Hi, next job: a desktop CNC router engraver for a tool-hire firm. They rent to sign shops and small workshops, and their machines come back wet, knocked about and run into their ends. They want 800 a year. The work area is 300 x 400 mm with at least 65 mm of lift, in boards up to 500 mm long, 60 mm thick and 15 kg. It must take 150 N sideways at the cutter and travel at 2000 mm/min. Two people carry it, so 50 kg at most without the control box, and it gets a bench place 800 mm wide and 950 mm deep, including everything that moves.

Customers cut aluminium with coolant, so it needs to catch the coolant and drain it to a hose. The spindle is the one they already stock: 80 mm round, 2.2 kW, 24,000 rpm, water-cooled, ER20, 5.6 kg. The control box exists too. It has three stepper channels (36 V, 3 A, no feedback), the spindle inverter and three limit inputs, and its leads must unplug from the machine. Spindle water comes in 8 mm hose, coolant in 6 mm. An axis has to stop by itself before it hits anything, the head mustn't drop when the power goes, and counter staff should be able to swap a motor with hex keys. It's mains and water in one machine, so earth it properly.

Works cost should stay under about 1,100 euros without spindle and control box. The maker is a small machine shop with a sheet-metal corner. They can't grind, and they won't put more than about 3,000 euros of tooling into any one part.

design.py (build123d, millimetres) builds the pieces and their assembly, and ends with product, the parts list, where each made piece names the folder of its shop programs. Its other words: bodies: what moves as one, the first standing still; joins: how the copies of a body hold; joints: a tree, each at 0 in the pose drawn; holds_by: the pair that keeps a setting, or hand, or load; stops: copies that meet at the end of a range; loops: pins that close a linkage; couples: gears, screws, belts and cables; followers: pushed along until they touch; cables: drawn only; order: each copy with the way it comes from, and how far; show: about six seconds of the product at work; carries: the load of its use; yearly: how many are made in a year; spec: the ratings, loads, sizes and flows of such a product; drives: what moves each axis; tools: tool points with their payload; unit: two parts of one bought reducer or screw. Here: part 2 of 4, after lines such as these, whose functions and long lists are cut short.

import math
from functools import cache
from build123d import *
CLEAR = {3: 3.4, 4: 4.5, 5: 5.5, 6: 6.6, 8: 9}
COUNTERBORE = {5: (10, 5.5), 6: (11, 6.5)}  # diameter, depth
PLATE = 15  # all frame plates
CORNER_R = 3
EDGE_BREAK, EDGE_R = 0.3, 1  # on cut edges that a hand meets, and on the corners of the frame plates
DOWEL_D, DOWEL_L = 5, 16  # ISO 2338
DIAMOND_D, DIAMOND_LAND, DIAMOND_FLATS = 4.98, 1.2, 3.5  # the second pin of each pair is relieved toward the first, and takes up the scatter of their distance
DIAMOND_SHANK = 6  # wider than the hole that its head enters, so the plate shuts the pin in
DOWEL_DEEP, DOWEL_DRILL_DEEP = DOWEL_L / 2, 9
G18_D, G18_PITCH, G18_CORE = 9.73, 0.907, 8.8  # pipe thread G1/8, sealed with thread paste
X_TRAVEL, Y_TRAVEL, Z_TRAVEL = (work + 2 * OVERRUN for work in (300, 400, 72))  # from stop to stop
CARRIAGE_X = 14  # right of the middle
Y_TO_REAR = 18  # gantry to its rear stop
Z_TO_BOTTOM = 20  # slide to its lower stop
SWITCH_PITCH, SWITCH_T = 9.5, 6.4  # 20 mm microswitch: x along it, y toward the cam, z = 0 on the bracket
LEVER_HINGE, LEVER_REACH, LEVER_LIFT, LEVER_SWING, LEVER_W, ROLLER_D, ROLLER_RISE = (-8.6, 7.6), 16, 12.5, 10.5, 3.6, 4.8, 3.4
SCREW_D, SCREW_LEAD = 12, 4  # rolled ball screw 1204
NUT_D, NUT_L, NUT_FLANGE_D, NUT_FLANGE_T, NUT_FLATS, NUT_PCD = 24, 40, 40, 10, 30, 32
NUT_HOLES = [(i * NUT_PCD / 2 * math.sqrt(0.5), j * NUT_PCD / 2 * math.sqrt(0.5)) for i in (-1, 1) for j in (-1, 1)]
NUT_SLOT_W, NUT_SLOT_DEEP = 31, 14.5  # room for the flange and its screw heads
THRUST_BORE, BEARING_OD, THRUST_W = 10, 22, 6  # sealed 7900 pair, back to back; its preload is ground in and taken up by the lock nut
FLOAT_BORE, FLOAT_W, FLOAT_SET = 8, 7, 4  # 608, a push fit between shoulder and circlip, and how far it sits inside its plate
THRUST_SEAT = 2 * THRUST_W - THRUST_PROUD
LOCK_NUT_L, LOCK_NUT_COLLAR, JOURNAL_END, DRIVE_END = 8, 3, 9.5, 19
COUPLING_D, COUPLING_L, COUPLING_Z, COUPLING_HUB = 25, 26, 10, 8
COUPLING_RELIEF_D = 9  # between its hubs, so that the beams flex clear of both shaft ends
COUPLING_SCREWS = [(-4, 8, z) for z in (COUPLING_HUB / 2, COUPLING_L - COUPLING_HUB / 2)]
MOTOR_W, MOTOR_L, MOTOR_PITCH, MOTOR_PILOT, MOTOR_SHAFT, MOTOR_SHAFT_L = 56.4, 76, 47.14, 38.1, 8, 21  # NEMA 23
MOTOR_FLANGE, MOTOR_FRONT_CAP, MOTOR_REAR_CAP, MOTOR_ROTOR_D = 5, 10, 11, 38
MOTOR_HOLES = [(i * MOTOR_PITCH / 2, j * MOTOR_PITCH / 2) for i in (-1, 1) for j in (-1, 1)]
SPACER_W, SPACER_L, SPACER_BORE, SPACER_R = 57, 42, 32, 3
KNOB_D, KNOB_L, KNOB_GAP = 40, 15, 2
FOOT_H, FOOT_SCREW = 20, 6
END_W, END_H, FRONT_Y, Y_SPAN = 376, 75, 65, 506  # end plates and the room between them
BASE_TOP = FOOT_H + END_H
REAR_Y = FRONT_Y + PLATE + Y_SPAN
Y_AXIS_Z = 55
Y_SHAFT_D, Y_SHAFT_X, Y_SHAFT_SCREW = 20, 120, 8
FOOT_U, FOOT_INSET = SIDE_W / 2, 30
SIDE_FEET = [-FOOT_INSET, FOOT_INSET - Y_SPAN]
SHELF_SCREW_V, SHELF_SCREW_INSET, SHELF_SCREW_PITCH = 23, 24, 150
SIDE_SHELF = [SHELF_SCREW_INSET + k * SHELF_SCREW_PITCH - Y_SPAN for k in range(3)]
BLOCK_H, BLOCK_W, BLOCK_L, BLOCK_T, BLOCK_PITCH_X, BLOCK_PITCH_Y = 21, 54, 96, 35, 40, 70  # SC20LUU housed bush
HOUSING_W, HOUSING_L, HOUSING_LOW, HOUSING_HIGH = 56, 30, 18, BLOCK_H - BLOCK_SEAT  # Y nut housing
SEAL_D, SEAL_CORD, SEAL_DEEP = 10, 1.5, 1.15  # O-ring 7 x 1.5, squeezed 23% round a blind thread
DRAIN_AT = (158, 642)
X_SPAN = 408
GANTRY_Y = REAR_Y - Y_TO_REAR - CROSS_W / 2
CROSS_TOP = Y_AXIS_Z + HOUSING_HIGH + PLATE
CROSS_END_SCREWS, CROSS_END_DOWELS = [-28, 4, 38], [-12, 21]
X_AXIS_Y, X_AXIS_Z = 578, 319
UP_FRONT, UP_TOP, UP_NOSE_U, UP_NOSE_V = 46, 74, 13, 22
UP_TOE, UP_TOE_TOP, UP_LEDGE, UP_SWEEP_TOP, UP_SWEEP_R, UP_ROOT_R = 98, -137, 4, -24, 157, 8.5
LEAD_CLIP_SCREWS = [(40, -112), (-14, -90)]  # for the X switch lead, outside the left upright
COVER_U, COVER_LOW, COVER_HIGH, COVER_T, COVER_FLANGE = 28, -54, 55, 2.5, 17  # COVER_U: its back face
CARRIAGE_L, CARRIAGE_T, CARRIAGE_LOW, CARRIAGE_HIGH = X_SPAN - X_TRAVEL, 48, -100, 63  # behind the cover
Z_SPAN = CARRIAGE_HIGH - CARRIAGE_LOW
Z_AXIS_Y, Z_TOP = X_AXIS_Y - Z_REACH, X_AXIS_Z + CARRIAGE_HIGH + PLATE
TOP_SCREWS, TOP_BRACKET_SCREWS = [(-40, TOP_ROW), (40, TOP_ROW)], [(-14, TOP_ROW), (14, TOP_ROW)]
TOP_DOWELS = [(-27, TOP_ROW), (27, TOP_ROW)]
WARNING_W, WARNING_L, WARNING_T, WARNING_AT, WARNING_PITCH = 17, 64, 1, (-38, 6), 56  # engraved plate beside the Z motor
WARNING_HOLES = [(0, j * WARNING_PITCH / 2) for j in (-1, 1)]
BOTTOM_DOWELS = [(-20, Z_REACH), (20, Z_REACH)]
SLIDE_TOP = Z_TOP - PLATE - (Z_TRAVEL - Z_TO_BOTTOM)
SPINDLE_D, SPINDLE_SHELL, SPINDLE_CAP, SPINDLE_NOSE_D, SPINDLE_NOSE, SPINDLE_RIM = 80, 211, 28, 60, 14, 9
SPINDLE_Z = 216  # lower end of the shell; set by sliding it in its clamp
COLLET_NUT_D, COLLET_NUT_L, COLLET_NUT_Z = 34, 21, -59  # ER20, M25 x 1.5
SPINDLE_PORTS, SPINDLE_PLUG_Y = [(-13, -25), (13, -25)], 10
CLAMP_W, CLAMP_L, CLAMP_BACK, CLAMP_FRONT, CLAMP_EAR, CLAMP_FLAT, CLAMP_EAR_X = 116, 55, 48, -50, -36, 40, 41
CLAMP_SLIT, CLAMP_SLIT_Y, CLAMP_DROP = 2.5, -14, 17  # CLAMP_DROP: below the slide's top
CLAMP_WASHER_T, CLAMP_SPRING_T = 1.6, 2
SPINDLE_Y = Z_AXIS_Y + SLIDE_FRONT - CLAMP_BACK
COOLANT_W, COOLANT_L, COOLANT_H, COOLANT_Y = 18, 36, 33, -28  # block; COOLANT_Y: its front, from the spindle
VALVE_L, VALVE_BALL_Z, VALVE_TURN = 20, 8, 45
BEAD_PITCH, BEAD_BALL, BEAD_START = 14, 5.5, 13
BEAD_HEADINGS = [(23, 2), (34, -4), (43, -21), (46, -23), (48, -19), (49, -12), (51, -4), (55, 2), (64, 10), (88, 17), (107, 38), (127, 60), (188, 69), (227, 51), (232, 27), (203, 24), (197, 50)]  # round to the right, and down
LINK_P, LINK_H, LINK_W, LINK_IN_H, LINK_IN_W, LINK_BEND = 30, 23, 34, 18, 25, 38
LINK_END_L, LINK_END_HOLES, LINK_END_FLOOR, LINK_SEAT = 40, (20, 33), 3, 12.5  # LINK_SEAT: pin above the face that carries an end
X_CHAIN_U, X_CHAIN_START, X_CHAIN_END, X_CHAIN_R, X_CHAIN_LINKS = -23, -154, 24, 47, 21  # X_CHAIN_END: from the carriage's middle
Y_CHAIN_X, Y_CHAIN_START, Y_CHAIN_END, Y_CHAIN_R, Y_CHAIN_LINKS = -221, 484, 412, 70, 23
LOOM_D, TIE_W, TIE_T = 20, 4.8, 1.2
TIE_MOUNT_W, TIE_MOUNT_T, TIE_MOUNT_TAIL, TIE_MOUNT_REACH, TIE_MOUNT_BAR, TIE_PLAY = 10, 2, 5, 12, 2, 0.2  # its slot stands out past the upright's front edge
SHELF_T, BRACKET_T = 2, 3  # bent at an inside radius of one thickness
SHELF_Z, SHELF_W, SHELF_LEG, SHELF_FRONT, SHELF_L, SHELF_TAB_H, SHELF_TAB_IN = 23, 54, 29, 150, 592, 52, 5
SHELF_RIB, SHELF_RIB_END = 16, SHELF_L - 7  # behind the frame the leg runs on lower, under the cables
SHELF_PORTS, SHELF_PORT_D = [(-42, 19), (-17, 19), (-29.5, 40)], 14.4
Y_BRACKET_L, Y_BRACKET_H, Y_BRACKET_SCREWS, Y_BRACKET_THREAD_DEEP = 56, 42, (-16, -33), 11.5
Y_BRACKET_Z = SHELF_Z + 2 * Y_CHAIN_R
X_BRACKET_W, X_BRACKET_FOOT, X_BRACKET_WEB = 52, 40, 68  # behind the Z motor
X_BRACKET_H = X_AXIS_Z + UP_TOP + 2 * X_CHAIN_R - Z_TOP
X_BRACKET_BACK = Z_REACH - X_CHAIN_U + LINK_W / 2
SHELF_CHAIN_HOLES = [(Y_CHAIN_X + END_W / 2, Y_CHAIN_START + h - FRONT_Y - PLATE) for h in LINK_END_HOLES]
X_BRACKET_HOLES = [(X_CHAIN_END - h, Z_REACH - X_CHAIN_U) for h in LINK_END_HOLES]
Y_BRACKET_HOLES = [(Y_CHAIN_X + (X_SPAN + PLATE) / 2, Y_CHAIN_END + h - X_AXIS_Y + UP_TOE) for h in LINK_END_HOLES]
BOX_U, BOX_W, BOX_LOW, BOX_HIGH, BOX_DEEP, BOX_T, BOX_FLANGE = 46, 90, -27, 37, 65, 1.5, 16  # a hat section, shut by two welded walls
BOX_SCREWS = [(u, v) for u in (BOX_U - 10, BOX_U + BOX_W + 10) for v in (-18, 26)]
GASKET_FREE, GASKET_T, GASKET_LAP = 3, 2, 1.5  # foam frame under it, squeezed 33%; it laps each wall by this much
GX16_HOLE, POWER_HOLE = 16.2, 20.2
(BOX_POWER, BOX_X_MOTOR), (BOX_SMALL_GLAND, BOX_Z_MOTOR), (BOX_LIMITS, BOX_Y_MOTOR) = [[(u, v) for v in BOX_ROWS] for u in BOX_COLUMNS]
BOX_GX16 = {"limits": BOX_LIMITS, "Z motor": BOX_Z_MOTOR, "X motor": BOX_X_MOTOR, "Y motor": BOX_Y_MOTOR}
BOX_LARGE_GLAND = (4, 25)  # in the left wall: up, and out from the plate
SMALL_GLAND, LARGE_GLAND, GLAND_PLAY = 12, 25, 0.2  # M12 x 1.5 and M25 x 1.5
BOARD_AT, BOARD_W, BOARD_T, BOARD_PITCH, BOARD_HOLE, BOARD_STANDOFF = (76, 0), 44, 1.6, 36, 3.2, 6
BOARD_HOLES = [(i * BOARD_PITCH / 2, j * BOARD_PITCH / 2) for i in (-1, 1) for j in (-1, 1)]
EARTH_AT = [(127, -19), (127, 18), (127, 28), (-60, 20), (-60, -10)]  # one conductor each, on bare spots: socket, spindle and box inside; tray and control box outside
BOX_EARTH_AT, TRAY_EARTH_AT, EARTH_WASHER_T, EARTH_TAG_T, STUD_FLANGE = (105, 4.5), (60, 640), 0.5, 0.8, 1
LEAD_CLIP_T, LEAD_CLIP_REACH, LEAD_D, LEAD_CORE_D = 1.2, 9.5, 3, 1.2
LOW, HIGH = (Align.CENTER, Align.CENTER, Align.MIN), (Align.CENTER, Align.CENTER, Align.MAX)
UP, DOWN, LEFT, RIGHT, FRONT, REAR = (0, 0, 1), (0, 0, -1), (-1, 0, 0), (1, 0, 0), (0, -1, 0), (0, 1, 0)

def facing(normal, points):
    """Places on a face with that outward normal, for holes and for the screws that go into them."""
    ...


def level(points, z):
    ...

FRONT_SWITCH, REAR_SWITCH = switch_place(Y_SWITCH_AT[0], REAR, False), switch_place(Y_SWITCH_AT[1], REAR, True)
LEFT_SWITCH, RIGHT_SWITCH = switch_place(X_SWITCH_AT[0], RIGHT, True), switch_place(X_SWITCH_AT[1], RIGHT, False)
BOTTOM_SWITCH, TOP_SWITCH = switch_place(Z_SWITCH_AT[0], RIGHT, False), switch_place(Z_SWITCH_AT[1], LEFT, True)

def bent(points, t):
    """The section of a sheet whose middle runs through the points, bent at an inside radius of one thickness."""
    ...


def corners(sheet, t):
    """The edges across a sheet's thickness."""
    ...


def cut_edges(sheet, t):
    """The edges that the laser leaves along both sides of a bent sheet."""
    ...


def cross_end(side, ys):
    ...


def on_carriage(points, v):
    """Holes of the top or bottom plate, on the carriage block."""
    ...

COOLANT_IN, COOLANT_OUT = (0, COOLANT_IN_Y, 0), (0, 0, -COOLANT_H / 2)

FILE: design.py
# ================================================================ made pieces: chain supports and socket box
SHELF_SCREWS = [(-z, FOOT_H + SHELF_SCREW_V - SHELF_Z) for z in SIDE_SHELF]


def make_chain_shelf():
    mid = SHELF_T / 2
    with BuildPart() as shelf:
        extrude(Plane.XZ.offset(-SHELF_FRONT) * bent([(-SHELF_W, -mid), (-mid, -mid), (-mid, SHELF_LEG)], SHELF_T), amount=SHELF_RIB_END - SHELF_FRONT, dir=REAR)
        with Locations((-SHELF_T, Y_SPAN, SHELF_RIB)):
            Box(SHELF_T, SHELF_L, SHELF_LEG, align=Align.MIN, mode=Mode.SUBTRACT)
        extrude(Plane.YZ.offset(-SHELF_W) * bent([(SHELF_RIB_END, -mid), (SHELF_L - mid, -mid), (SHELF_L - mid, SHELF_TAB_H)], SHELF_T), amount=SHELF_W - SHELF_TAB_IN, dir=RIGHT)
        fillet([edge for edge in corners(shelf, SHELF_T) if edge.center().Z > SHELF_T or edge.center().Y < Y_SPAN], CORNER_R)
        chamfer(cut_edges(shelf, SHELF_T), EDGE_BREAK)  # brushed
        with Locations(*facing(RIGHT, [(0, y, z) for y, z in SHELF_SCREWS])):
            Hole(CLEAR[4] / 2, SHELF_T)
        with Locations(*SHELF_CHAIN_HOLES):
            Hole(CLEAR[4] / 2, SHELF_T)
        with Locations(*facing(REAR, [(x, SHELF_L, z) for x, z in SHELF_PORTS])):
            Hole(SHELF_PORT_D / 2, SHELF_T)
    return shelf.part


def make_y_chain_bracket():
    mid = BRACKET_T / 2
    with BuildPart() as bracket:
        extrude(Plane.YZ.offset(PLATE / 2) * bent([(-Y_BRACKET_L, -mid), (-mid, -mid), (-mid, -Y_BRACKET_H)], BRACKET_T), amount=LINK_W, dir=LEFT)
        fillet(corners(bracket, BRACKET_T), CORNER_R)
        with Locations(*facing(REAR, [(0, 0, z) for z in Y_BRACKET_SCREWS])):
            Hole(CLEAR[4] / 2, BRACKET_T)
        with Locations(*Y_BRACKET_HOLES):
            Hole(CLEAR[4] / 2, BRACKET_T)
    return bracket.part


def make_x_chain_bracket():
    mid = BRACKET_T / 2
    with BuildPart() as bracket:
        extrude(Plane.YZ * bent([(X_BRACKET_FOOT, mid), (X_BRACKET_WEB, mid), (X_BRACKET_WEB, X_BRACKET_H - mid), (X_BRACKET_BACK, X_BRACKET_H - mid)], BRACKET_T), amount=X_BRACKET_W / 2, both=True)
        fillet(corners(bracket, BRACKET_T), CORNER_R)
        with Locations(*TOP_BRACKET_SCREWS):
            Hole(CLEAR[6] / 2, BRACKET_T)
        with Locations(*level(X_BRACKET_HOLES, X_BRACKET_H)):
            Hole(CLEAR[4] / 2, BRACKET_T)
    return bracket.part


BOX_LID_HOLES = [(GX16_HOLE, BOX_GX16.values()), (POWER_HOLE, [BOX_POWER]), (SMALL_GLAND + GLAND_PLAY, [BOX_SMALL_GLAND]), (CLEAR[4], [BOX_EARTH_AT])]


def make_socket_box():
    mid, far = BOX_T / 2, BOX_U + BOX_W
    with BuildPart() as box:
        hat = [(BOX_U - BOX_FLANGE, mid), (BOX_U + mid, mid), (BOX_U + mid, BOX_DEEP - mid), (far - mid, BOX_DEEP - mid), (far - mid, mid), (far + BOX_FLANGE, mid)]
        extrude(Plane.XZ.offset(-BOX_LOW - BOX_T) * bent(hat, BOX_T), amount=BOX_HIGH - BOX_LOW - 2 * BOX_T, dir=REAR)
        with Locations(*BOX_SCREWS):
            Hole(CLEAR[4] / 2, BOX_T)
        for d, points in BOX_LID_HOLES:
            with Locations(*level(points, BOX_DEEP)):
                Hole(d / 2, BOX_T)
        with Locations(*facing(RIGHT, [(far, *BOX_LARGE_GLAND)])):
            Hole((LARGE_GLAND + GLAND_PLAY) / 2, BOX_T)
    return box.part


def box_wall_outline():
    with BuildSketch() as outline:
        Rectangle(BOX_W, BOX_DEEP, align=Align.MIN)
        fillet(outline.vertices().group_by(Axis.Y)[-1], 2 * BOX_T)
    return outline.sketch


def make_box_wall():
    with BuildPart() as wall:
        extrude(box_wall_outline(), amount=BOX_T, dir=UP)
    return wall.part


GASKET_AT = (BOX_U + BOX_W / 2, (BOX_LOW + BOX_HIGH) / 2)
GASKET_OUTSIDE = (BOX_W + 2 * BOX_FLANGE, BOX_HIGH - BOX_LOW + 2 * GASKET_LAP)
GASKET_WINDOW = (BOX_W - 2 * (BOX_T + GASKET_LAP), BOX_HIGH - BOX_LOW - 2 * (BOX_T + GASKET_LAP))


def make_box_gasket():
    with BuildPart() as gasket:
        with BuildSketch():
            with Locations(GASKET_AT):
                RectangleRounded(*GASKET_OUTSIDE, CORNER_R)
                RectangleRounded(*GASKET_WINDOW, CORNER_R, mode=Mode.SUBTRACT)
            with Locations(*BOX_SCREWS):
                Circle(CLEAR[4] / 2, mode=Mode.SUBTRACT)
        extrude(amount=GASKET_FREE)
    return gasket.part


def make_limit_board():
    with BuildPart() as board:
        Box(BOARD_W, BOARD_W, BOARD_T, align=LOW)
        with Locations(*BOARD_HOLES):
            Hole(BOARD_HOLE / 2)
    return board.part


# ================================================================ bought: standard parts
def turned(*profile):
    """A round part from its half section, as (radius, z)."""
    with BuildPart() as part:
        with BuildSketch(Plane.XZ):
            Polygon(*profile, align=None)
        revolve(axis=Axis.Z)
    return part.part


def ring(bore, d, low, high):
    return turned((bore / 2, low), (d / 2, low), (d / 2, high), (bore / 2, high))


def prism(flats, low, high, sides=6):
    with BuildPart() as part:
        with BuildSketch(Plane.XY.offset(low)):
            RegularPolygon(flats / 2, sides, major_radius=False)
        extrude(amount=high - low)
    return part.part


def shank(size, length):
    tip = min(0.12 * size, 0.6)
    return [(0, -length), (size / 2 - tip, -length), (size / 2, tip - length), (size / 2, 0)]


@cache
def make_cap_screw(size, length):
    head, key = {2: (3.8, 1.5), 3: (5.5, 2.5), 4: (7, 3), 5: (8.5, 4), 6: (10, 5), 8: (13, 6)}[size]  # ISO 4762
    with BuildPart() as screw:
        add(turned(*shank(size, length), (head / 2, 0), (head / 2, 0.9 * size), (head * 0.45, size), (0, size)))
        add(prism(key, 0.45 * size, size), mode=Mode.SUBTRACT)
    return screw.part


@cache
def make_button_screw(size, length):
    head, high, key = 1.9 * size, 0.55 * size, {4: 2.5, 5: 3}[size]  # ISO 7380
    with BuildPart() as screw:
        add(turned(*shank(size, length), (head / 2, 0), (head / 2, 0.15 * high), (0.45 * head, 0.4 * high), (0.34 * head, 0.75 * high), (0.2 * head, high), (0, high)))
        add(prism(key, 0.4 * high, high), mode=Mode.SUBTRACT)
    return screw.part


@cache
def make_pan_screw(size, length):
    head, high = {3: (5.6, 2.4), 4: (8, 3.1)}[size]  # ISO 7045
    with BuildPart() as screw:
        add(turned(*shank(size, length), (head / 2, 0), (head / 2, 0.45 * high), (0.43 * head, 0.8 * high), (0.3 * head, high), (0, high)))
        with Locations((0, 0, high), Location((0, 0, high), (0, 0, 90))):
            Box(size, 0.2 * size, 0.55 * high, align=HIGH, mode=Mode.SUBTRACT)
    return screw.part


def make_dowel():
    return turned((0, 0), (DOWEL_D / 2 - 0.5, 0), (DOWEL_D / 2, 0.5), (DOWEL_D / 2, DOWEL_L - 0.5), (DOWEL_D / 2 - 0.5, DOWEL_L), (0, DOWEL_L))


def make_diamond_pin():
    shank, head = DIAMOND_SHANK / 2, DIAMOND_D / 2
    with BuildPart() as pin:  # its two lands look along y
        add(turned((0, 0), (shank - 0.5, 0), (shank, 0.5), (shank, DOWEL_DEEP), (head, DOWEL_DEEP), (head, DOWEL_L - 0.5), (head - 0.5, DOWEL_L), (0, DOWEL_L)))
        with BuildSketch(Plane.XY.offset(DOWEL_DEEP)):
            Circle(DOWEL_D)
            half = [(DIAMOND_LAND / 2, -DOWEL_D / 2), (DIAMOND_FLATS / 2, 0), (DIAMOND_LAND / 2, DOWEL_D / 2)]
            Polygon(*half, *[(-x, -y) for x, y in half], align=None, mode=Mode.SUBTRACT)
        extrude(amount=DOWEL_L - DOWEL_DEEP, mode=Mode.SUBTRACT)
    return pin.part


def make_nut(size, flats, high):
    with BuildPart() as nut:
        add(prism(flats, 0, high))
        Hole(size / 2)
    return nut.part


@cache
def make_stop_nut():
    with BuildPart() as nut:  # ISO 10511 M4, nylon insert
        add(make_nut(4, 7, 3.2))
        add(turned((2, 3.2), (3.3, 3.2), (2.8, 5), (2, 5)))
    return nut.part


def make_spring_washer():
    with BuildPart() as washer:  # DIN 127 B M8, pressed flat
        add(ring(8.8, 14.8, 0, CLAMP_SPRING_T))
        with Locations(Location((6, 0, CLAMP_SPRING_T / 2), (30, 0, 0))):
            Box(6, 0.5, 6, mode=Mode.SUBTRACT)
    return washer.part


def make_inner_ring(bore, width):
    return ring(bore, bore + 0.32 * (BEARING_OD - bore), 0, width)


def make_outer_ring(bore, width):
    with BuildPart() as race:
        add(ring(bore + 0.36 * (BEARING_OD - bore), BEARING_OD, 0, width))
        chamfer(race.edges().filter_by(GeomType.CIRCLE).group_by(SortBy.RADIUS)[-1], 0.3)
    return race.part


def make_bore_circlip(groove, t):
    outer = groove / 2  # DIN 472, sprung into its groove
    with BuildPart() as clip:
        with BuildSketch():
            Circle(outer)
            with Locations((0, -0.02 * groove)):
                Circle(0.92 * outer - 0.04 * groove, mode=Mode.SUBTRACT)
            with PolarLocations(outer - 0.08 * groove, 2, -105, 60):
                Circle(0.07 * groove)
                Circle(0.033 * groove, mode=Mode.SUBTRACT)
            Rectangle(0.1 * groove, groove, align=(Align.CENTER, Align.MAX), mode=Mode.SUBTRACT)
        extrude(amount=t)
    return clip.part


def make_shaft_circlip():
    with BuildPart() as clip:  # DIN 471 8 x 0.8
        with BuildSketch():
            with Locations((0, 0.3)):
                Circle(5)
            with Locations((-2.1, -4.8), (2.1, -4.8)):
                Circle(1.4)
                Circle(0.6, mode=Mode.SUBTRACT)
            Circle(3.8, mode=Mode.SUBTRACT)
            Rectangle(1.8, 8, align=(Align.CENTER, Align.MAX), mode=Mode.SUBTRACT)
        extrude(amount=0.8)
    return clip.part


def make_o_ring():
    with BuildPart() as seal:
        Torus((SEAL_D - SEAL_CORD) / 2, SEAL_CORD / 2)
    return seal.part


FOOT_HOLE, FOOT_WASHER_D, FOOT_SEAT = 6.4, 14.6, 5.6


def make_foot():
    return turned((FOOT_HOLE / 2, 0), (19, 0), (16.2, 1.2 - FOOT_H), (15, -FOOT_H), (6.5, -FOOT_H), (6.5, -FOOT_SEAT), (FOOT_WASHER_D / 2, -FOOT_SEAT), (FOOT_WASHER_D / 2, 1 - FOOT_SEAT), (FOOT_HOLE / 2, 1 - FOOT_SEAT))


def make_ball_bush(shaft, d, length):
    with BuildPart() as bush:
        add(ring(shaft + 0.04, d, 0, length))
        chamfer(bush.edges().filter_by(GeomType.CIRCLE).group_by(SortBy.RADIUS)[-1], 0.02 * d)
        for z in (0.15 * length, 0.85 * length - 1.5):
            add(ring(d - 1, d, z, z + 1.5), mode=Mode.SUBTRACT)
        with Locations((0, 0, 0), (0, 0, length)):
            Hole(0.3 * d + 0.2 * shaft, 0.03 * d)  # the end seals lie a little inside
    return bush.part


def make_housed_bush():
    with BuildPart() as block:
        with BuildSketch(Plane.XZ):
            Polygon((BLOCK_W / 2, 0), (BLOCK_W / 2, BLOCK_T), (14.4, BLOCK_T), (11.2, 41), (-11.2, 41), (-14.4, BLOCK_T), (-BLOCK_W / 2, BLOCK_T), (-BLOCK_W / 2, 0), align=None)
        extrude(amount=BLOCK_L / 2, both=True)
        with Locations(*facing(FRONT, [(0, -BLOCK_L / 2, BLOCK_H)]), *facing(REAR, [(0, BLOCK_L / 2, BLOCK_H)])):
            CounterBoreHole(Y_SHAFT_D / 2 + 0.02, 16, 6)
        with GridLocations(BLOCK_PITCH_X, BLOCK_PITCH_Y, 2, 2):
            Hole(2.6)
            Hole(3, 12)
    return block.part


# ================================================================ bought: drive
def screw_end(span):
    """Where the ball thread ends and the floating journal begins."""
    return -PLATE - span - FLOAT_SET


def make_ball_screw(span):
    end, thread, journal, tip = screw_end(span), SCREW_D / 2, THRUST_BORE / 2, FLOAT_BORE / 2
    groove = end - FLOAT_W
    return turned((0, groove - 3), (tip - 0.5, groove - 3), (tip, groove - 2.5), (tip, groove - 0.9), (3.8, groove - 0.9), (3.8, groove), (tip, groove), (tip, end), (thread, end), (thread, -THRUST_SEAT),
                  (journal, -THRUST_SEAT), (journal, JOURNAL_END - 0.5), (journal - 0.5, JOURNAL_END), (MOTOR_SHAFT / 2, JOURNAL_END), (MOTOR_SHAFT / 2, DRIVE_END - 0.5), (MOTOR_SHAFT / 2 - 0.5, DRIVE_END), (0, DRIVE_END))


@cache
def make_ball_nut():
    with BuildPart() as nut:
        Cylinder(NUT_FLANGE_D / 2, NUT_FLANGE_T, align=LOW)
        Box(NUT_FLANGE_D, NUT_FLATS, NUT_FLANGE_T, align=LOW, mode=Mode.INTERSECT)
        with Locations(*NUT_HOLES, (-NUT_PCD / 2, 0), (NUT_PCD / 2, 0)):
            Hole(CLEAR[4] / 2)
        Cylinder(NUT_D / 2, NUT_L - NUT_FLANGE_T, align=HIGH)
        chamfer(nut.edges().group_by(Axis.Z)[0], 0.8)
        Hole(SCREW_D / 2)
        with Locations((0, 0, NUT_FLANGE_T), (0, 0, NUT_FLANGE_T - NUT_L)):
            Hole(9, 1)  # wipers
    return nut.part


def make_lock_nut():
    with BuildPart() as nut:
        add(prism(16, LOCK_NUT_COLLAR, LOCK_NUT_L, 4))
        Cylinder(10.5, LOCK_NUT_L, align=LOW, mode=Mode.INTERSECT)
        Cylinder(6.75, LOCK_NUT_L, align=LOW)
        Hole(THRUST_BORE / 2)
        with Locations(*facing(LEFT, [(-10.5, 0, (LOCK_NUT_COLLAR + LOCK_NUT_L) / 2)])):
            Hole(1, 2.5)  # its set screw
    return nut.part


def make_coupling():
    with BuildPart() as coupling:
        add(ring(MOTOR_SHAFT, COUPLING_D, 0, COUPLING_L))
        with Locations((0, 0, COUPLING_L / 2)):
            Cylinder(COUPLING_RELIEF_D / 2, COUPLING_L - 2 * COUPLING_HUB, mode=Mode.SUBTRACT)
        for k in range(-2, 3):  # the beam cuts
            with Locations(Location((0, 0, COUPLING_L / 2 + 2.3 * k), (0, 0, 180 * k))):
                with Locations((0, 6, 0)):
                    Box(COUPLING_D, COUPLING_D, 0.8, mode=Mode.SUBTRACT)
        for x, y, z in COUPLING_SCREWS:  # two slit hubs
            with Locations((0, COUPLING_D / 2, z)):
                Box(1, COUPLING_D, COUPLING_HUB + 0.4, mode=Mode.SUBTRACT)
            with Locations(*facing(LEFT, [(-COUPLING_D / 2, y, z)])):
                CounterBoreHole(CLEAR[3] / 2, 3, COUPLING_D / 2 + x, COUPLING_D / 2)
                Hole(3 / 2, COUPLING_D)
    return coupling.part


def motor_section():
    with BuildSketch() as section:
        Rectangle(MOTOR_W, MOTOR_W)
        with Locations(*[(1.2 * x, 1.2 * y) for x, y in MOTOR_HOLES]):
            RectangleRounded(19, 19, 4.8, mode=Mode.SUBTRACT)  # room for the screw heads
        chamfer(section.vertices().filter_by(lambda v: max(abs(v.X), abs(v.Y)) > MOTOR_W / 2 - 0.01), 1.5)
    return section.sketch


MOTOR_LEAD_Z = MOTOR_L - MOTOR_REAR_CAP / 2


def make_motor_caps():
    with BuildPart() as caps:
        with BuildSketch():
            RectangleRounded(MOTOR_W, MOTOR_W, 4)
            with Locations(*MOTOR_HOLES):
                Circle(2.55, mode=Mode.SUBTRACT)
        extrude(amount=MOTOR_FLANGE)
        Cylinder(MOTOR_PILOT / 2, 1.6, align=HIGH)
        extrude(motor_section(), amount=MOTOR_FRONT_CAP, dir=UP)
        extrude(Plane.XY.offset(MOTOR_L) * motor_section(), amount=MOTOR_REAR_CAP, dir=DOWN)
        Hole(MOTOR_SHAFT / 2 + 0.05)
        with Locations(*facing(RIGHT, [(MOTOR_W / 2, 0, MOTOR_LEAD_Z)])):
            Hole(3.5, 4)  # where the lead comes out
    return caps.part


def make_motor_stator():
    with BuildPart() as stator:
        extrude(Plane.XY.offset(MOTOR_FRONT_CAP) * motor_section(), amount=MOTOR_L - MOTOR_FRONT_CAP - MOTOR_REAR_CAP, dir=UP)
        Hole(MOTOR_ROTOR_D / 2 + 0.3)
    return stator.part


def make_motor_rotor():
    shaft, rotor, low, high, end = MOTOR_SHAFT / 2, MOTOR_ROTOR_D / 2, MOTOR_FRONT_CAP + 0.2, MOTOR_L - MOTOR_REAR_CAP - 0.2, MOTOR_L + KNOB_GAP + KNOB_L
    with BuildPart() as rotor_shaft:
        add(turned((0, -MOTOR_SHAFT_L), (shaft - 0.5, -MOTOR_SHAFT_L), (shaft, 0.5 - MOTOR_SHAFT_L), (shaft, low), (7, low), (7, low + 4), (rotor, low + 4), (rotor, high - 4), (7, high - 4), (7, high), (shaft, high), (shaft, end), (0, end)))
        with Locations((shaft - 0.5, 0, end)):
            Box(1, MOTOR_SHAFT, KNOB_L, align=(Align.MIN, Align.CENTER, Align.MAX), mode=Mode.SUBTRACT)  # flat for the knob's set screw
    return rotor_shaft.part


KNOB_SCREW_Z, KNOB_SCREW_L = 6, 10


def make_knob():
    with BuildPart() as knob:
        Cylinder(KNOB_D / 2, KNOB_L, align=LOW)
        fillet(knob.edges().filter_by(GeomType.CIRCLE), 2)
        with PolarLocations(KNOB_D / 2 + 2.5, 10, 18):
            Cylinder(4, KNOB_L, align=LOW, mode=Mode.SUBTRACT)
        Hole(MOTOR_SHAFT / 2)
        with Locations(*facing(RIGHT, [(KNOB_D / 2, 0, KNOB_SCREW_Z)])):
            Hole(2, KNOB_D / 2)
    return knob.part


def make_set_screw():
    with BuildPart() as screw:  # ISO 4026 M4
        add(turned(*shank(4, KNOB_SCREW_L), (0, 0)))
        add(prism(2, -2, 0), mode=Mode.SUBTRACT)
    return screw.part


def make_switch():
    with BuildPart() as case:
        with Locations((0, 2.2, 0)):
            Box(19.8, 10.2, SWITCH_T, align=LOW)
        chamfer(case.edges().filter_by(Axis.Z), 0.4)
        with GridLocations(SWITCH_PITCH, 0, 2, 1):
            Hole(2.35 / 2)
        with Locations((*LEVER_HINGE, SWITCH_T / 2)):
            Cylinder(1.2, SWITCH_T)
            Cylinder(1.2, LEVER_W + 0.2, mode=Mode.SUBTRACT)  # fork for the lever
            Cylinder(0.63, SWITCH_T, mode=Mode.SUBTRACT)
        with Locations(*[(x, -6.1, SWITCH_T / 2) for x in (-8, 0.8, 8)]):  # common, open and closed contact
            Box(0.5, 6.4, 3.2)
    return case.part


def make_switch_lever():
    with BuildPart() as lever:
        with Locations(Location((*LEVER_HINGE, SWITCH_T / 2), (0, 0, LEVER_LIFT))):
            Cylinder(0.6, SWITCH_T)
            Box(LEVER_REACH, 0.3, LEVER_W, align=(Align.MIN, Align.CENTER, Align.CENTER))
            with Locations((LEVER_REACH, 0)):
                Box(2, ROLLER_RISE + 1, LEVER_W, align=(Align.CENTER, Align.MIN, Align.CENTER))
            with Locations((LEVER_REACH, ROLLER_RISE)):
                Cylinder(ROLLER_D / 2, LEVER_W - 0.6)
    return lever.part


# ================================================================ bought: spindle
SHELL_BORE, STATOR_D, STATOR_LOW, STATOR_HIGH, JACKET_LOW, WATER_R = 76, 64, 80, 160, 45, 36
SPINDLE_TOP = SPINDLE_SHELL + SPINDLE_CAP
SPINDLE_SHAFT_END = COLLET_NUT_Z + 7


def water_ways():
    """Where the two cooling passages run down from the cap into the jacket."""
    return [Vector(x, y).normalized() * WATER_R for x, y in SPINDLE_PORTS]


def make_spindle_shell():
    with BuildPart() as shell:
        add(ring(SHELL_BORE, SPINDLE_D, SPINDLE_RIM, SPINDLE_SHELL))
        chamfer(shell.edges().filter_by(GeomType.CIRCLE).group_by(SortBy.RADIUS)[-1], 0.5)
    return shell.part


def make_spindle_nose():
    nose, rim = SPINDLE_NOSE_D / 2, SPINDLE_D / 2
    return turned((12.7, -SPINDLE_NOSE), (nose - 1, -SPINDLE_NOSE), (nose, 1 - SPINDLE_NOSE), (nose, 0), (rim - 1, 0), (rim, 1), (rim, SPINDLE_RIM - 0.5), (rim - 0.5, SPINDLE_RIM), (SHELL_BORE / 2, SPINDLE_RIM),
                  (SHELL_BORE / 2, JACKET_LOW), (21, JACKET_LOW), (21, 26), (23.5, 26), (23.5, 2), (21, 2), (21, 0), (12.7, 0))


def make_spindle_jacket():
    with BuildPart() as jacket:
        add(turned((STATOR_D / 2, JACKET_LOW), (SHELL_BORE / 2, JACKET_LOW), (SHELL_BORE / 2, SPINDLE_SHELL), (16, SPINDLE_SHELL), (16, 186), (STATOR_D / 2, 186)))
        add(ring(2 * WATER_R - 4, SHELL_BORE, 55, 200), mode=Mode.SUBTRACT)
        with BuildPart():  # ribs part the water: down one side, up the other
            add(ring(2 * WATER_R - 4, SHELL_BORE, 70, 200))
            Box(4, SPINDLE_D, SPINDLE_SHELL, align=LOW, mode=Mode.INTERSECT)
        with Locations(*[(p.X, p.Y, SPINDLE_SHELL) for p in water_ways()]):
            Hole(1.7, 12)
        with Locations((0, 24, SPINDLE_SHELL)):
            Hole(4, 26)  # the windings' leads
    return jacket.part


def make_spindle_stator():
    return turned((21, STATOR_LOW - 18), (30, STATOR_LOW - 18), (30, STATOR_LOW), (STATOR_D / 2, STATOR_LOW), (STATOR_D / 2, STATOR_HIGH), (30, STATOR_HIGH), (30, STATOR_HIGH + 18), (21, STATOR_HIGH + 18),
                  (21, STATOR_HIGH), (19.3, STATOR_HIGH), (19.3, STATOR_LOW), (21, STATOR_LOW))


def make_spindle_bearings():
    with BuildPart() as bearings:  # two 7005 in tandem, and a 7002
        add(ring(25.06, 47, 2, 13.95))
        add(ring(25.06, 47, 14.05, 26))
        add(ring(15.06, 32, 190, 199))
    return bearings.part


def make_spindle_shaft():
    end = SPINDLE_SHAFT_END
    with BuildPart() as shaft:
        add(turned((10, end), (11.7, end), (12.5, end + 1), (12.5, end + 15), (11.5, end + 15), (11.5, -SPINDLE_NOSE - 1), (12.5, -SPINDLE_NOSE - 1), (12.5, 26.05), (14.5, 26.05), (14.5, STATOR_LOW), (19, STATOR_LOW),
                   (19, STATOR_HIGH), (10, STATOR_HIGH), (10, 189.95), (7.5, 189.95), (7.5, 200), (0, 200), (0, end + 32), (6.5, end + 32), (6.5, end + 25)))  # ER20 taper, 8 degrees
        with Locations((0, -13, end + 26), (0, 13, end + 26)):
            Box(25, 5, 12, mode=Mode.SUBTRACT)  # spanner flats
    return shaft.part


def make_spindle_cap():
    with BuildPart() as cap:
        Cylinder(SPINDLE_D / 2, SPINDLE_CAP, align=LOW)
        chamfer(cap.edges().filter_by(GeomType.CIRCLE), 0.5)
        with Locations((0, SPINDLE_PLUG_Y, 0)):
            Hole(19, 16)
        with Locations((0, 0, SPINDLE_CAP)):
            with PolarLocations(34, 4):
                Hole(3.2, 4)  # sunk screws
                with Locations((0, 0, -0.8)):
                    Cylinder(2.75, 3.2, align=HIGH)
                    add(prism(2.5, -2, 0), mode=Mode.SUBTRACT)
        for (x, y), way in zip(SPINDLE_PORTS, water_ways()):
            with Locations((x, y, SPINDLE_CAP)):  # compression fitting for 8 mm hose
                add(prism(13, 0, 5))
                Cylinder(5, 18, align=LOW)
                add(prism(12, 9, 18))
            with Locations((x, y, SPINDLE_CAP + 18)):
                CounterBoreHole(2.5, 4.1, 8, 36)
            with Locations(Plane((x, y, 12), z_dir=way)):
                Cylinder(2, WATER_R - math.hypot(x, y) + 1, align=LOW, mode=Mode.SUBTRACT)
            with Locations(way):
                Hole(1.7, 12)
        with Locations((0, SPINDLE_PLUG_Y, SPINDLE_CAP)):  # four-pin socket on a square flange
            Box(30, 30, 3, align=LOW)
            Cylinder(10, 14, align=LOW)
            with GridLocations(23, 23, 2, 2):
                Cylinder(2.6, 5, align=LOW)
    return cap.part


PLUG_Z, PLUG_L = 6, 46


def make_spindle_plug():
    with BuildPart() as plug:
        add(turned((10, 0), (12, 0), (12, 12), (9.5, 13), (9.5, 30), (6.5, 35), (6.5, PLUG_L), (4.1, PLUG_L), (4.1, 14), (0, 14), (0, 8), (10, 8)))
        with PolarLocations(12, 24):
            Box(0.8, 1, 10, align=LOW, mode=Mode.SUBTRACT)
        with Locations((-8.5, 0, PLUG_L - 4), (8.5, 0, PLUG_L - 4)):  # cable clamp
            Box(5, 6, 6)
    return plug.part


def make_collet():
    with BuildPart() as collet:
        add(turned((3, -6.5), (7.5, -6.5), (9.9, -2.4), (9.9, -1.6), (8.8, -1.6), (8.8, -0.4), (10, -0.4), (10, 0), (6.5, 25), (3, 25)))
        with PolarLocations(7, 6):
            Box(9, 0.5, 42, mode=Mode.SUBTRACT)
    return collet.part

def make_collet_nut():
    outer = COLLET_NUT_D / 2
    with BuildPart() as nut:
        add(turned((7.5, 0), (outer - 3, 0), (outer, 3), (outer, COLLET_NUT_L - 1), (outer - 1, COLLET_NUT_L), (12.5, COLLET_NUT_L), (12.5, 4.6), (9.9, 4.6), (7.5, 0.5)))
        with PolarLocations(outer + 1, 6):
            Box(6, COLLET_NUT_D, 12, align=LOW, mode=Mode.SUBTRACT)
    return nut.part


# ================================================================ bought: coolant parts
PIPE_THREAD_L = 6


def make_valve_body():
    with BuildPart() as body:
        Cylinder(G18_D / 2, PIPE_THREAD_L, align=HIGH)
        Cylinder(7, VALVE_L, align=LOW)
        add(prism(14, 0, 3))
        add(prism(14, VALVE_L - 6, VALVE_L))
        with Locations((0, 0, VALVE_BALL_Z)):
            Cylinder(4.5, 11, rotation=(90, 0, 0), align=LOW)
            Cylinder(3, 14, rotation=(0, -90, 0), align=LOW)  # plug of the ball's seat
            Sphere(4.3, mode=Mode.SUBTRACT)
            Cylinder(2.05, 11, rotation=(90, 0, 0), align=LOW, mode=Mode.SUBTRACT)
        with Locations((0, 0, VALVE_L)):
            CounterBoreHole(2.25, G18_D / 2, PIPE_THREAD_L + 0.5)
    return body.part


def make_valve_lever():
    with BuildPart() as lever:
        Sphere(4.2)
        Cylinder(2, 12, rotation=(90, 0, 0), align=LOW)
        Hole(2.25)
        with BuildSketch(Plane.XZ.offset(11.3)):
            Circle(5)
            Polygon((-4.5, 0), (4.5, 0), (2.5, 17), (-2.5, 17), align=None)
            with Locations((0, 17)):
                Circle(2.5)
        extrude(amount=5)
    return lever.part


def make_push_in_body():
    with BuildPart() as body:
        add(turned((2.25, -PIPE_THREAD_L), (G18_D / 2, -PIPE_THREAD_L), (G18_D / 2, 0), (5.9, 0), (5.9, 16.5), (4, 16.5), (4, 10.5), (3.1, 10.5), (3.1, 2), (2.25, 2)))
        add(prism(13, 0, 5))
        with Locations((0, 0, 16.5)):
            CounterBoreHole(2.25, 3.1, 14.5)
    return body.part


def make_push_in_collar():
    return turned((3.1, 12), (3.95, 12), (3.95, 17), (6.5, 17), (6.5, 19), (3.1, 19))


def beads():
    """The place of each bead of the jointed hose, and last of its nozzle, from the block's outlet."""
    at, places = Vector(0, -BEAD_START, 0), []
    for around, down in BEAD_HEADINGS:
        way = Vector(0, -1, 0).rotate(Axis.X, down).rotate(Axis.Z, around)
        places.append(Plane(at, z_dir=way).location)
        at += way * BEAD_PITCH
    return places


def bead(*profile, ball=None, socket=True):
    with BuildPart() as part:
        add(turned(*profile))
        if ball:
            with Locations((0, 0, ball)):
                Sphere(BEAD_BALL)
        if socket:
            Sphere(BEAD_BALL + 0.03, mode=Mode.SUBTRACT)
        Hole(2.25)
    return part.part


def make_hose_adapter():
    with BuildPart() as adapter:
        add(bead((0, -PIPE_THREAD_L), (G18_D / 2, -PIPE_THREAD_L), (G18_D / 2, 5), (3.6, 6), (3.6, BEAD_START), (0, BEAD_START), ball=BEAD_START, socket=False))
        add(prism(14, 0, 5))
        Hole(2.25)
    return adapter.part


def make_hose_beads():
    one = bead((0, -1.7), (7.2, -1.7), (7.9, 0), (7.4, 3), (3.6, 9), (3.6, BEAD_PITCH), (0, BEAD_PITCH), ball=BEAD_PITCH)
    return Compound([place * one.solid() for place in beads()[:-1]])


def make_hose_nozzle():
    return bead((0, -1.7), (7.2, -1.7), (7.9, 0), (7.4, 4), (5, 9), (3, 28), (0, 28))


def make_bulkhead(tube):
    with BuildPart() as union:
        add(turned((tube / 2 - 1, -1), (tube / 2 + 0.1, -1), (tube / 2 + 0.1, -16), (6.5, -16), (6.5, -14), (7, -14), (7, 16), (6.5, 16), (6.5, 18), (tube / 2 + 0.1, 18), (tube / 2 + 0.1, 3), (tube / 2 - 1, 3)))
        add(prism(17, 0, 4))
        with Locations((0, 0, 18)):
            CounterBoreHole(tube / 2 - 1, tube / 2 + 0.1, 15)
    return union.part


# ================================================================ bought: drag chain; z points to the inside of the bend
CHEEK_R, CHEEK_NOSE, CHEEK_GAP, CHEEK_SPLIT, PIN_R, PIN_TIP = LINK_H / 2, 9, 0.1, 14.5, 3, 16


def cheeks(sketch, inner, outer):
    for side in (-1, 1):
        extrude(Plane.XZ.offset(side * inner) * sketch, amount=outer - inner, dir=(0, -side, 0))


def outer_cheek(length):
    """The cheek with the blind eye at x = 0. Its flat nose butts the square tail of the link before, and stops the chain from bending back; both of its corners are cut off at the angle of the bend."""
    slope, heel = math.tan(math.radians(LINK_BEND)), CHEEK_R * math.tan(math.radians(LINK_BEND / 2))
    x, z, *_ = Vector(-CHEEK_NOSE, 0).rotate(Axis.Z, -LINK_BEND)
    with BuildSketch() as cheek:
        with BuildLine():
            edge = Polyline((x, z), (x + (CHEEK_R - z) * slope, CHEEK_R), (length, CHEEK_R), (length, -CHEEK_R), (-heel, -CHEEK_R), (-CHEEK_NOSE, (CHEEK_NOSE - heel) * slope - CHEEK_R), (-CHEEK_NOSE, 0))
            RadiusArc(edge @ 1, edge @ 0, CHEEK_NOSE)
        make_face()
    return cheek.sketch


def inner_cheek(start, pin):
    with BuildSketch() as cheek:
        with Locations((pin, 0)):
            Circle(CHEEK_R)
            Rectangle(pin - start, LINK_H, align=(Align.MAX, Align.CENTER))
        if pin:
            Circle(CHEEK_R + 2 * CHEEK_GAP, mode=Mode.SUBTRACT)
    return cheek.sketch


def pins(x):
    with Locations(*facing(FRONT, [(x, -PIN_TIP, 0)]), *facing(REAR, [(x, PIN_TIP, 0)])):
        Cylinder(PIN_R, 2, align=HIGH)


def eyes():
    Cylinder(PIN_R + CHEEK_GAP, 2 * (PIN_TIP + CHEEK_GAP), rotation=(90, 0, 0), mode=Mode.SUBTRACT)
    with Locations(*facing(FRONT, [(0, -LINK_W / 2, 0)]), *facing(REAR, [(0, LINK_W / 2, 0)])):
        Hole(PIN_R, 0.4)  # the dimple over each pin


def make_chain_link():
    with BuildPart() as link:
        cheeks(outer_cheek(LINK_P - CHEEK_NOSE - CHEEK_GAP), CHEEK_SPLIT, LINK_W / 2)
        cheeks(inner_cheek(8, LINK_P), LINK_IN_W / 2, CHEEK_SPLIT - CHEEK_GAP)
        eyes()
        pins(LINK_P)
        with Locations((LINK_P / 2, 0, 0)):
            Box(6, LINK_W, LINK_H)
            Box(14, LINK_IN_W, LINK_H)
            Box(LINK_P, LINK_IN_W, LINK_IN_H, mode=Mode.SUBTRACT)
    return link.part


def end_floor(way, side):
    with Locations((way * (LINK_END_L + 13) / 2, 0, side * (LINK_SEAT - LINK_END_FLOOR / 2))):
        Box(LINK_END_L - 13, LINK_W, LINK_END_FLOOR)
    with Locations(*[(way * h, 0, 0) for h in LINK_END_HOLES]):
        Hole(CLEAR[4] / 2)


def make_chain_fixed_end():
    with BuildPart() as end:
        cheeks(inner_cheek(-LINK_END_L, 0), LINK_IN_W / 2, CHEEK_SPLIT - CHEEK_GAP)
        pins(0)
        end_floor(-1, -1)
    return end.part


def make_chain_moving_end():
    with BuildPart() as end:
        cheeks(outer_cheek(LINK_END_L), CHEEK_SPLIT, LINK_W / 2)
        eyes()
        end_floor(1, 1)
    return end.part


# ================================================================ bought: electric fittings
SOCKET_FRONT, SOCKET_BACK, SOCKET_NUT_H = {16: 11.5, 20: 13}, {16: 12, 20: 24}, 2  # GX16 and the spindle's socket, from the panel's back
GLAND_IN, GLAND_OUT, GLAND_NUT = {12: 7, 25: 9}, {12: 21, 25: 30}, {12: (18, 5), 25: (32, 6)}  # from the panel's face; lock nut


def make_socket(size, pins):
    flange, body, bore, circle, pin = {16: (19, 7.5, 13.2, 7.6, 1.5), 20: (24, 8.5, 17, 11, 2)}[size]
    front, back = SOCKET_FRONT[size], SOCKET_BACK[size]
    with BuildPart() as socket:
        add(turned((0, -body), (size / 2, -body), (size / 2, -2.5), (flange / 2, -2.5), (flange / 2, 0), (size / 2, 0), (size / 2, front), (bore / 2, front), (bore / 2, 1), (0, 1)))
        with Locations((0, bore / 2, 1)):
            Box(2.2, 1.2, front, align=LOW, mode=Mode.SUBTRACT)  # key slot
        with Locations((0, 0, -back)), PolarLocations(circle / 2, pins, 90 + 180 / pins):
            Cylinder(pin / 2, back + front - 2, align=LOW)
        if size == 20:
            add(turned((0, -back), (6.8, -back), (9, 4 - back), (9, -body), (0, -body)))  # hood over the live terminals
            with Locations((0, 0, 1)), PolarLocations(circle / 2, 1, 90 + 180 / pins):
                Cylinder(pin / 2, front - 1.5, align=LOW)  # the earth pin makes first
    return socket.part


def make_gland(size):
    flats, hexagon, bore = {12: (15, 5, 7), 25: (30, 7.2, 17)}[size]
    dome, high = 0.48 * flats, GLAND_OUT[size]
    with BuildPart() as gland:
        add(turned((0, -GLAND_IN[size]), (size / 2, -GLAND_IN[size]), (size / 2, 0), (dome, 0), (dome, 0.75 * high), (0.85 * dome, 0.92 * high), (bore / 2 + 1, high), (0, high)))
        add(prism(flats, 1, hexagon))
        add(prism(flats, hexagon + 1, 0.64 * high))
        Hole(bore / 2)
    return gland.part


def make_standoff():
    with BuildPart() as standoff:
        add(prism(5.5, 0, BOARD_STANDOFF))
        Cylinder(1.5, 6, align=HIGH)
        with Locations((0, 0, BOARD_STANDOFF)):
            Hole(1.5, 5)
    return standoff.part


def make_toothed_washer():
    with BuildPart() as washer:  # DIN 6797 A, M4
        add(ring(4.3, 8, 0, EARTH_WASHER_T))
        with PolarLocations(4, 8):
            Box(2, 1.2, 2, mode=Mode.SUBTRACT)
    return washer.part


def make_earth_tag():
    with BuildPart() as tag:
        add(ring(4.3, 8, 0, EARTH_TAG_T))
        with Locations((0, -3, 0)):
            Box(4, 6, EARTH_TAG_T, align=(Align.CENTER, Align.MAX, Align.MIN))
        with Locations(*facing(FRONT, [(0, -7, 2.5)])):
            Cylinder(2.3, 10, align=LOW)
            Cylinder(1.3, 10, align=LOW, mode=Mode.SUBTRACT)
    return tag.part


def make_earth_stud():
    return turned((0, 0), (2.75, 0), (2.75, STUD_FLANGE), (2, STUD_FLANGE), (2, 9.6), (1.6, 10), (0, 10))  # ISO 13918 PT


EARTH_THREAD_L = 7.5


def make_earth_connector():
    with BuildPart() as connector:  # the lead's half latches into the groove
        add(turned(*shank(4, EARTH_THREAD_L), (3, 0), (3, 12), (2.5, 12), (2.5, 14), (3, 14), (3, 19), (2, 20), (0, 20)))
        add(prism(8, 0, 4))
    return connector.part


def make_lead_clip():
    loop = LEAD_D / 2 + LEAD_CLIP_T
    with BuildPart() as clip:  # its screw at the origin
        with BuildSketch(Plane.XZ):
            with Locations((-LEAD_CLIP_REACH, 0)):
                Rectangle(LEAD_CLIP_REACH + 5, 2 * LEAD_CLIP_T, align=Align.MIN)
            with Locations((-LEAD_CLIP_REACH, loop)):
                Circle(loop)
                Circle(LEAD_D / 2, mode=Mode.SUBTRACT)
        extrude(amount=5, both=True)
        Hole(CLEAR[4] / 2)
    return clip.part


def make_tie_mount():
    with BuildPart() as mount:  # its screw at the origin
        with BuildSketch():
            with Locations((-TIE_MOUNT_TAIL, 0)):
                RectangleRounded(TIE_MOUNT_TAIL + TIE_MOUNT_REACH, TIE_MOUNT_W, 2, align=(Align.MIN, Align.CENTER))
            with Locations((TIE_MOUNT_REACH - TIE_MOUNT_BAR, 0)):
                Rectangle(TIE_T + TIE_PLAY, TIE_W + TIE_PLAY, align=(Align.MAX, Align.CENTER), mode=Mode.SUBTRACT)
        extrude(amount=TIE_MOUNT_T)
        Hole(CLEAR[4] / 2)
    return mount.part


def make_loom_tie():
    r, bar = LOOM_D / 2, Vector(TIE_MOUNT_T / 2, LOOM_D / 2 + TIE_MOUNT_BAR)
    leaves = (bar.normalized() * r).rotate(Axis.Z, -math.degrees(math.acos(r / bar.length)))
    with BuildPart() as tie:  # round the loom and the mount's bar
        with BuildSketch():
            Circle(r)
            Polygon((leaves.X, leaves.Y), (bar.X, bar.Y), (-bar.X, bar.Y), (-leaves.X, leaves.Y), align=None)
            room = Sketch(faces())
            offset(amount=TIE_T)
            add(room, mode=Mode.SUBTRACT)
        extrude(amount=TIE_W / 2, both=True)
        with Locations((0, -r - 3, 0)):
            Box(6, 5.5, 7.5)
    return tie.part


def make_warning_plate():
    with BuildPart() as plate:
        Box(WARNING_W, WARNING_L, WARNING_T, align=LOW)
        with Locations(*WARNING_HOLES):
            Hole(CLEAR[3] / 2)
    return plate.part


LEAD_PLUG_L = 22


def make_lead_plug():
    with BuildPart() as plug:  # plug and socket, latched
        Box(11, 10, LEAD_PLUG_L)
        with Locations((0, 0, LEAD_PLUG_L / 4)):
            Box(12.5, 11.5, LEAD_PLUG_L / 2)
        with Locations((0, -6.5, 0)):
            Box(4, 3, 12)
        Hole(3.05)
    return plug.part


# ================================================================ where things stand
Y_DRIVE = Plane((0, REAR_Y + PLATE, Y_AXIS_Z), x_dir=LEFT, z_dir=REAR).location
X_DRIVE = Plane((-X_SPAN / 2 - PLATE, X_AXIS_Y, X_AXIS_Z), x_dir=FRONT, z_dir=LEFT).location
Z_DRIVE = Location((CARRIAGE_X, Z_AXIS_Y, Z_TOP))
DRIVES, SPANS = [Y_DRIVE, X_DRIVE, Z_DRIVE], [Y_SPAN, X_SPAN, Z_SPAN]
FRONT_PLATE, RIGHT_UPRIGHT, BOTTOM_PLATE = FAR_ENDS = [drive * Pos(0, 0, -PLATE - span) for drive, span in zip(DRIVES, SPANS)]
SIDES = [Plane((-END_W / 2, FRONT_Y + PLATE, FOOT_H), x_dir=RIGHT, z_dir=FRONT).location, Plane((END_W / 2, REAR_Y, FOOT_H), x_dir=LEFT, z_dir=REAR).location]
FEET = [Pos(s * (END_W / 2 - FOOT_U), REAR_Y + z, FOOT_H) for s in (-1, 1) for z in SIDE_FEET]
SHELF = Pos(-END_W / 2, FRONT_Y + PLATE, SHELF_Z)
BULKHEADS = [SHELF * place for place in facing(REAR, [(x, SHELF_L, z) for x, z in SHELF_PORTS])]
DRAIN = Pos(*DRAIN_AT, BASE_TOP)
CROSS = Pos(0, GANTRY_Y, CROSS_TOP)
HOUSING = Y_DRIVE * Pos(0, 0, GANTRY_Y + HOUSING_L / 2 - REAR_Y - PLATE)
BEAM = X_DRIVE * Pos(0, 0, -PLATE)
COVER = Plane((0, X_AXIS_Y - COVER_U, X_AXIS_Z + COVER_LOW), x_dir=RIGHT, z_dir=FRONT).location
Y_BRACKET = Pos(-(X_SPAN + PLATE) / 2, X_AXIS_Y - UP_TOE, Y_BRACKET_Z)
CARRIAGE = X_DRIVE * Pos(0, 0, -PLATE - X_SPAN / 2 - CARRIAGE_X + CARRIAGE_L / 2)
SLIDE = Pos(CARRIAGE_X, Z_AXIS_Y, SLIDE_TOP)
NUTS = [HOUSING, CARRIAGE * Pos(0, 0, -NUT_SLOT_DEEP), SLIDE * Pos(0, 0, -NUT_SLOT_DEEP) * Rot(0, 0, 90)]
MOTORS = [drive * Pos(0, 0, SPACER_L) for drive in DRIVES]
KNOBS = [motor * Pos(0, 0, MOTOR_L + KNOB_GAP) for motor in MOTORS]
CLAMP = Pos(CARRIAGE_X, SPINDLE_Y, SLIDE_TOP - CLAMP_DROP)
SPINDLE = Pos(CARRIAGE_X, SPINDLE_Y, SPINDLE_Z)
PLUG = SPINDLE * Pos(0, SPINDLE_PLUG_Y, SPINDLE_TOP + PLUG_Z)
COOLANT = CLAMP * Pos(-(CLAMP_W + COOLANT_W) / 2, COOLANT_Y, 0)
VALVE, OUTLET = COOLANT * Pos(*COOLANT_IN), COOLANT * Pos(*COOLANT_OUT)
PUSH_IN = VALVE * Pos(0, 0, VALVE_L)
BOARD = Y_DRIVE * Pos(*BOARD_AT, BOARD_STANDOFF)
BOX = Y_DRIVE * Pos(0, 0, GASKET_T)
GX16 = {name: BOX * Pos(*at, BOX_DEEP - BOX_T) for name, at in BOX_GX16.items()}
POWER = BOX * Pos(*BOX_POWER, BOX_DEEP - BOX_T)
GLANDS = {SMALL_GLAND: BOX * Pos(*BOX_SMALL_GLAND, BOX_DEEP), LARGE_GLAND: BOX * Plane((BOX_U + BOX_W, *BOX_LARGE_GLAND), x_dir=REAR, z_dir=RIGHT).location}
*PLATE_EARTHS, EARTH_CONNECTOR = [Y_DRIVE * Plane((*at, 0), x_dir=FRONT, z_dir=UP).location for at in EARTH_AT]
BOX_EARTH = BOX * Plane((*BOX_EARTH_AT, BOX_DEEP - BOX_T), x_dir=REAR, z_dir=DOWN).location
TRAY_EARTH = Plane((*TRAY_EARTH_AT, BASE_TOP - STUD_FLANGE), x_dir=FRONT, z_dir=DOWN).location
EARTHS = [*PLATE_EARTHS, BOX_EARTH, TRAY_EARTH]
SWITCHES = [FRONT_PLATE * FRONT_SWITCH, Y_DRIVE * REAR_SWITCH, X_DRIVE * LEFT_SWITCH, RIGHT_UPRIGHT * RIGHT_SWITCH, BOTTOM_PLATE * BOTTOM_SWITCH, Z_DRIVE * TOP_SWITCH]
LEAD_CLIPS = [X_DRIVE * Location((*at, 0), (0, 0, 70)) for at in LEAD_CLIP_SCREWS]


def on(piece, normal, points, out=0):
    """Places for screws on a face of a placed piece, that far out from it."""
    return [piece * place * Pos(0, 0, out) for place in facing(normal, points)]


def sunk(piece, normal, points, size):
    return on(piece, normal, points, -COUNTERBORE[size][1])


def pinned(piece, normal, points):
    """Places for a dowel and a diamond pin, with x along the line between them."""
    return [piece * Plane(p, x_dir=Vector(points[1]) - Vector(points[0]), z_dir=normal).location * Pos(0, 0, -DOWEL_DEEP) for p in points]


UPRIGHT_PINS = [pinned(CROSS, (side, 0, 0), cross_end(side, CROSS_END_DOWELS)) for side in (-1, 1)]
CARRIAGE_PINS = [pinned(CARRIAGE, REAR, on_carriage(TOP_DOWELS, CARRIAGE_HIGH)), pinned(CARRIAGE, FRONT, on_carriage(BOTTOM_DOWELS, CARRIAGE_LOW))]


def in_bores(piece, shafts, depths):
    return [piece * Pos(x, y, -deep) for x, y in shafts for deep in depths]


def chain_line(links, radius, end):
    """A drag chain's pins along its lower run, bend and upper run, the last at x = end; and the angle of each link and of both ends."""

    def root(f, low, high):
        for _ in range(32):
            low, high = ((low + high) / 2, high) if f((low + high) / 2) < 0 else (low, (low + high) / 2)
        return low

    def laid(centre):
        def at(s):
            turn = min(max(s - centre, 0) / radius, math.pi)
            return min(s, centre) + radius * math.sin(turn) - max(s - centre - math.pi * radius, 0), radius * (1 - math.cos(turn))

        run = [0]
        for _ in range(links):
            last = run[-1]
            straight = last + LINK_P < centre or last > centre + math.pi * radius
            run.append(last + LINK_P if straight else root(lambda s: math.dist(at(s), at(last)) - LINK_P, last, last + 2 * LINK_P))
        return [at(s) for s in run]

    points = laid(root(lambda centre: laid(centre)[-1][0] - end, 0, links * LINK_P))
    return points, [0, *[math.degrees(math.atan2(abs(b[1] - a[1]), b[0] - a[0])) for a, b in zip(points, points[1:])], 180]


class Chain:
    """One drag chain between two bodies. The links that never bend belong to those; each of the others is a body on a hinge."""

    def __init__(self, axis, place, links, radius, end, way, travel, fixed, moving):
        self.axis, self.place, self.shape = axis, place, lambda moved: chain_line(links, radius, end + way * moved)
        self.pins, self.angles = self.shape(0)
        bending = [k for moved in travel for k, bend in enumerate(self.bends(moved)) if bend > 0.001]
        self.first, self.last = min(bending), max(bending)
        self.bodies = [fixed if k < self.first else moving if k >= self.last else f"{axis} link {k + 1}" for k in range(links)]
        self.fixed, self.moving = fixed, moving
        *self.links, self.end = [place * Location((x, 0, z), (0, -angle, 0)) for (x, z), angle in zip(self.pins, self.angles[1:])]

    def bends(self, moved):
        angles = self.shape(moved)[1]
        return [b - a for a, b in zip(angles, angles[1:])]

    def pin(self, k):
        return {"at": point(self.place, self.pins[k][0], 0, self.pins[k][1]), "axis": heading(self.place, FRONT)}

    def joints(self):
        drawn, bodies = self.bends(0), [self.fixed, *self.bodies]
        return [{"name": f"{self.axis} chain pin {k}", "type": "hinge", "on": bodies[k], "moves": bodies[k + 1], **self.pin(k), "range": [-drawn[k], LINK_BEND - drawn[k]], "limp": True} for k in range(self.first, self.last)]

    def loop(self):
        return {"between": [self.bodies[self.last - 1], self.moving], **self.pin(self.last)}

    def pose(self, moved):
        return {f"{self.axis} chain pin {k}": round(bend - (self.angles[k + 1] - self.angles[k]), 4) for k, bend in enumerate(self.bends(moved)) if self.first <= k < self.last}

    def screws(self, moving):
        end, way, normal = (self.end, 1, DOWN) if moving else (self.place, -1, UP)
        return on(end, normal, [(way * h, 0, 0) for h in LINK_END_HOLES], LINK_END_FLOOR - LINK_SEAT)

    def lane(self, u, v):
        """A cable's way through the chain, u across it and v toward the inside of the bend."""
        places = [(self.fixed, self.place, -LINK_END_L), *[(body, place, LINK_P / 2) for body, place in zip(self.bodies, self.links)], (self.moving, self.end, LINK_END_L / 2)]
        return [(body, point(place, x, u, v), heading(place, RIGHT)) for body, place, x in places]


def point(place, x=0, y=0, z=0):
    return [round(c, 4) for c in (place * Pos(x, y, z)).position]


def heading(place, way):
    return [round(c, 4) for c in (place * Pos(*way)).position - place.position]


Y_RANGE = [Y_TO_REAR - Y_TRAVEL, Y_TO_REAR]
X_RANGE = [-X_TRAVEL / 2 - CARRIAGE_X, X_TRAVEL / 2 - CARRIAGE_X]
Z_RANGE = [-Z_TO_BOTTOM, Z_TRAVEL - Z_TO_BOTTOM]
Y_CHAIN = Chain("Y", Plane((Y_CHAIN_X, Y_CHAIN_START, SHELF_Z + LINK_SEAT), x_dir=FRONT, z_dir=UP).location, Y_CHAIN_LINKS, Y_CHAIN_R, Y_CHAIN_START - Y_CHAIN_END, -1, Y_RANGE, "base", "gantry")
X_CHAIN = Chain("X", Pos(X_CHAIN_START, X_AXIS_Y - X_CHAIN_U, X_AXIS_Z + UP_TOP + LINK_SEAT), X_CHAIN_LINKS, X_CHAIN_R, CARRIAGE_X + X_CHAIN_END - X_CHAIN_START, 1, X_RANGE, "gantry", "carriage")
CHAINS = [Y_CHAIN, X_CHAIN]
CHAIN_SCREWS = X_CHAIN.screws(False)  # into the beam; the other ends are bolted through sheet
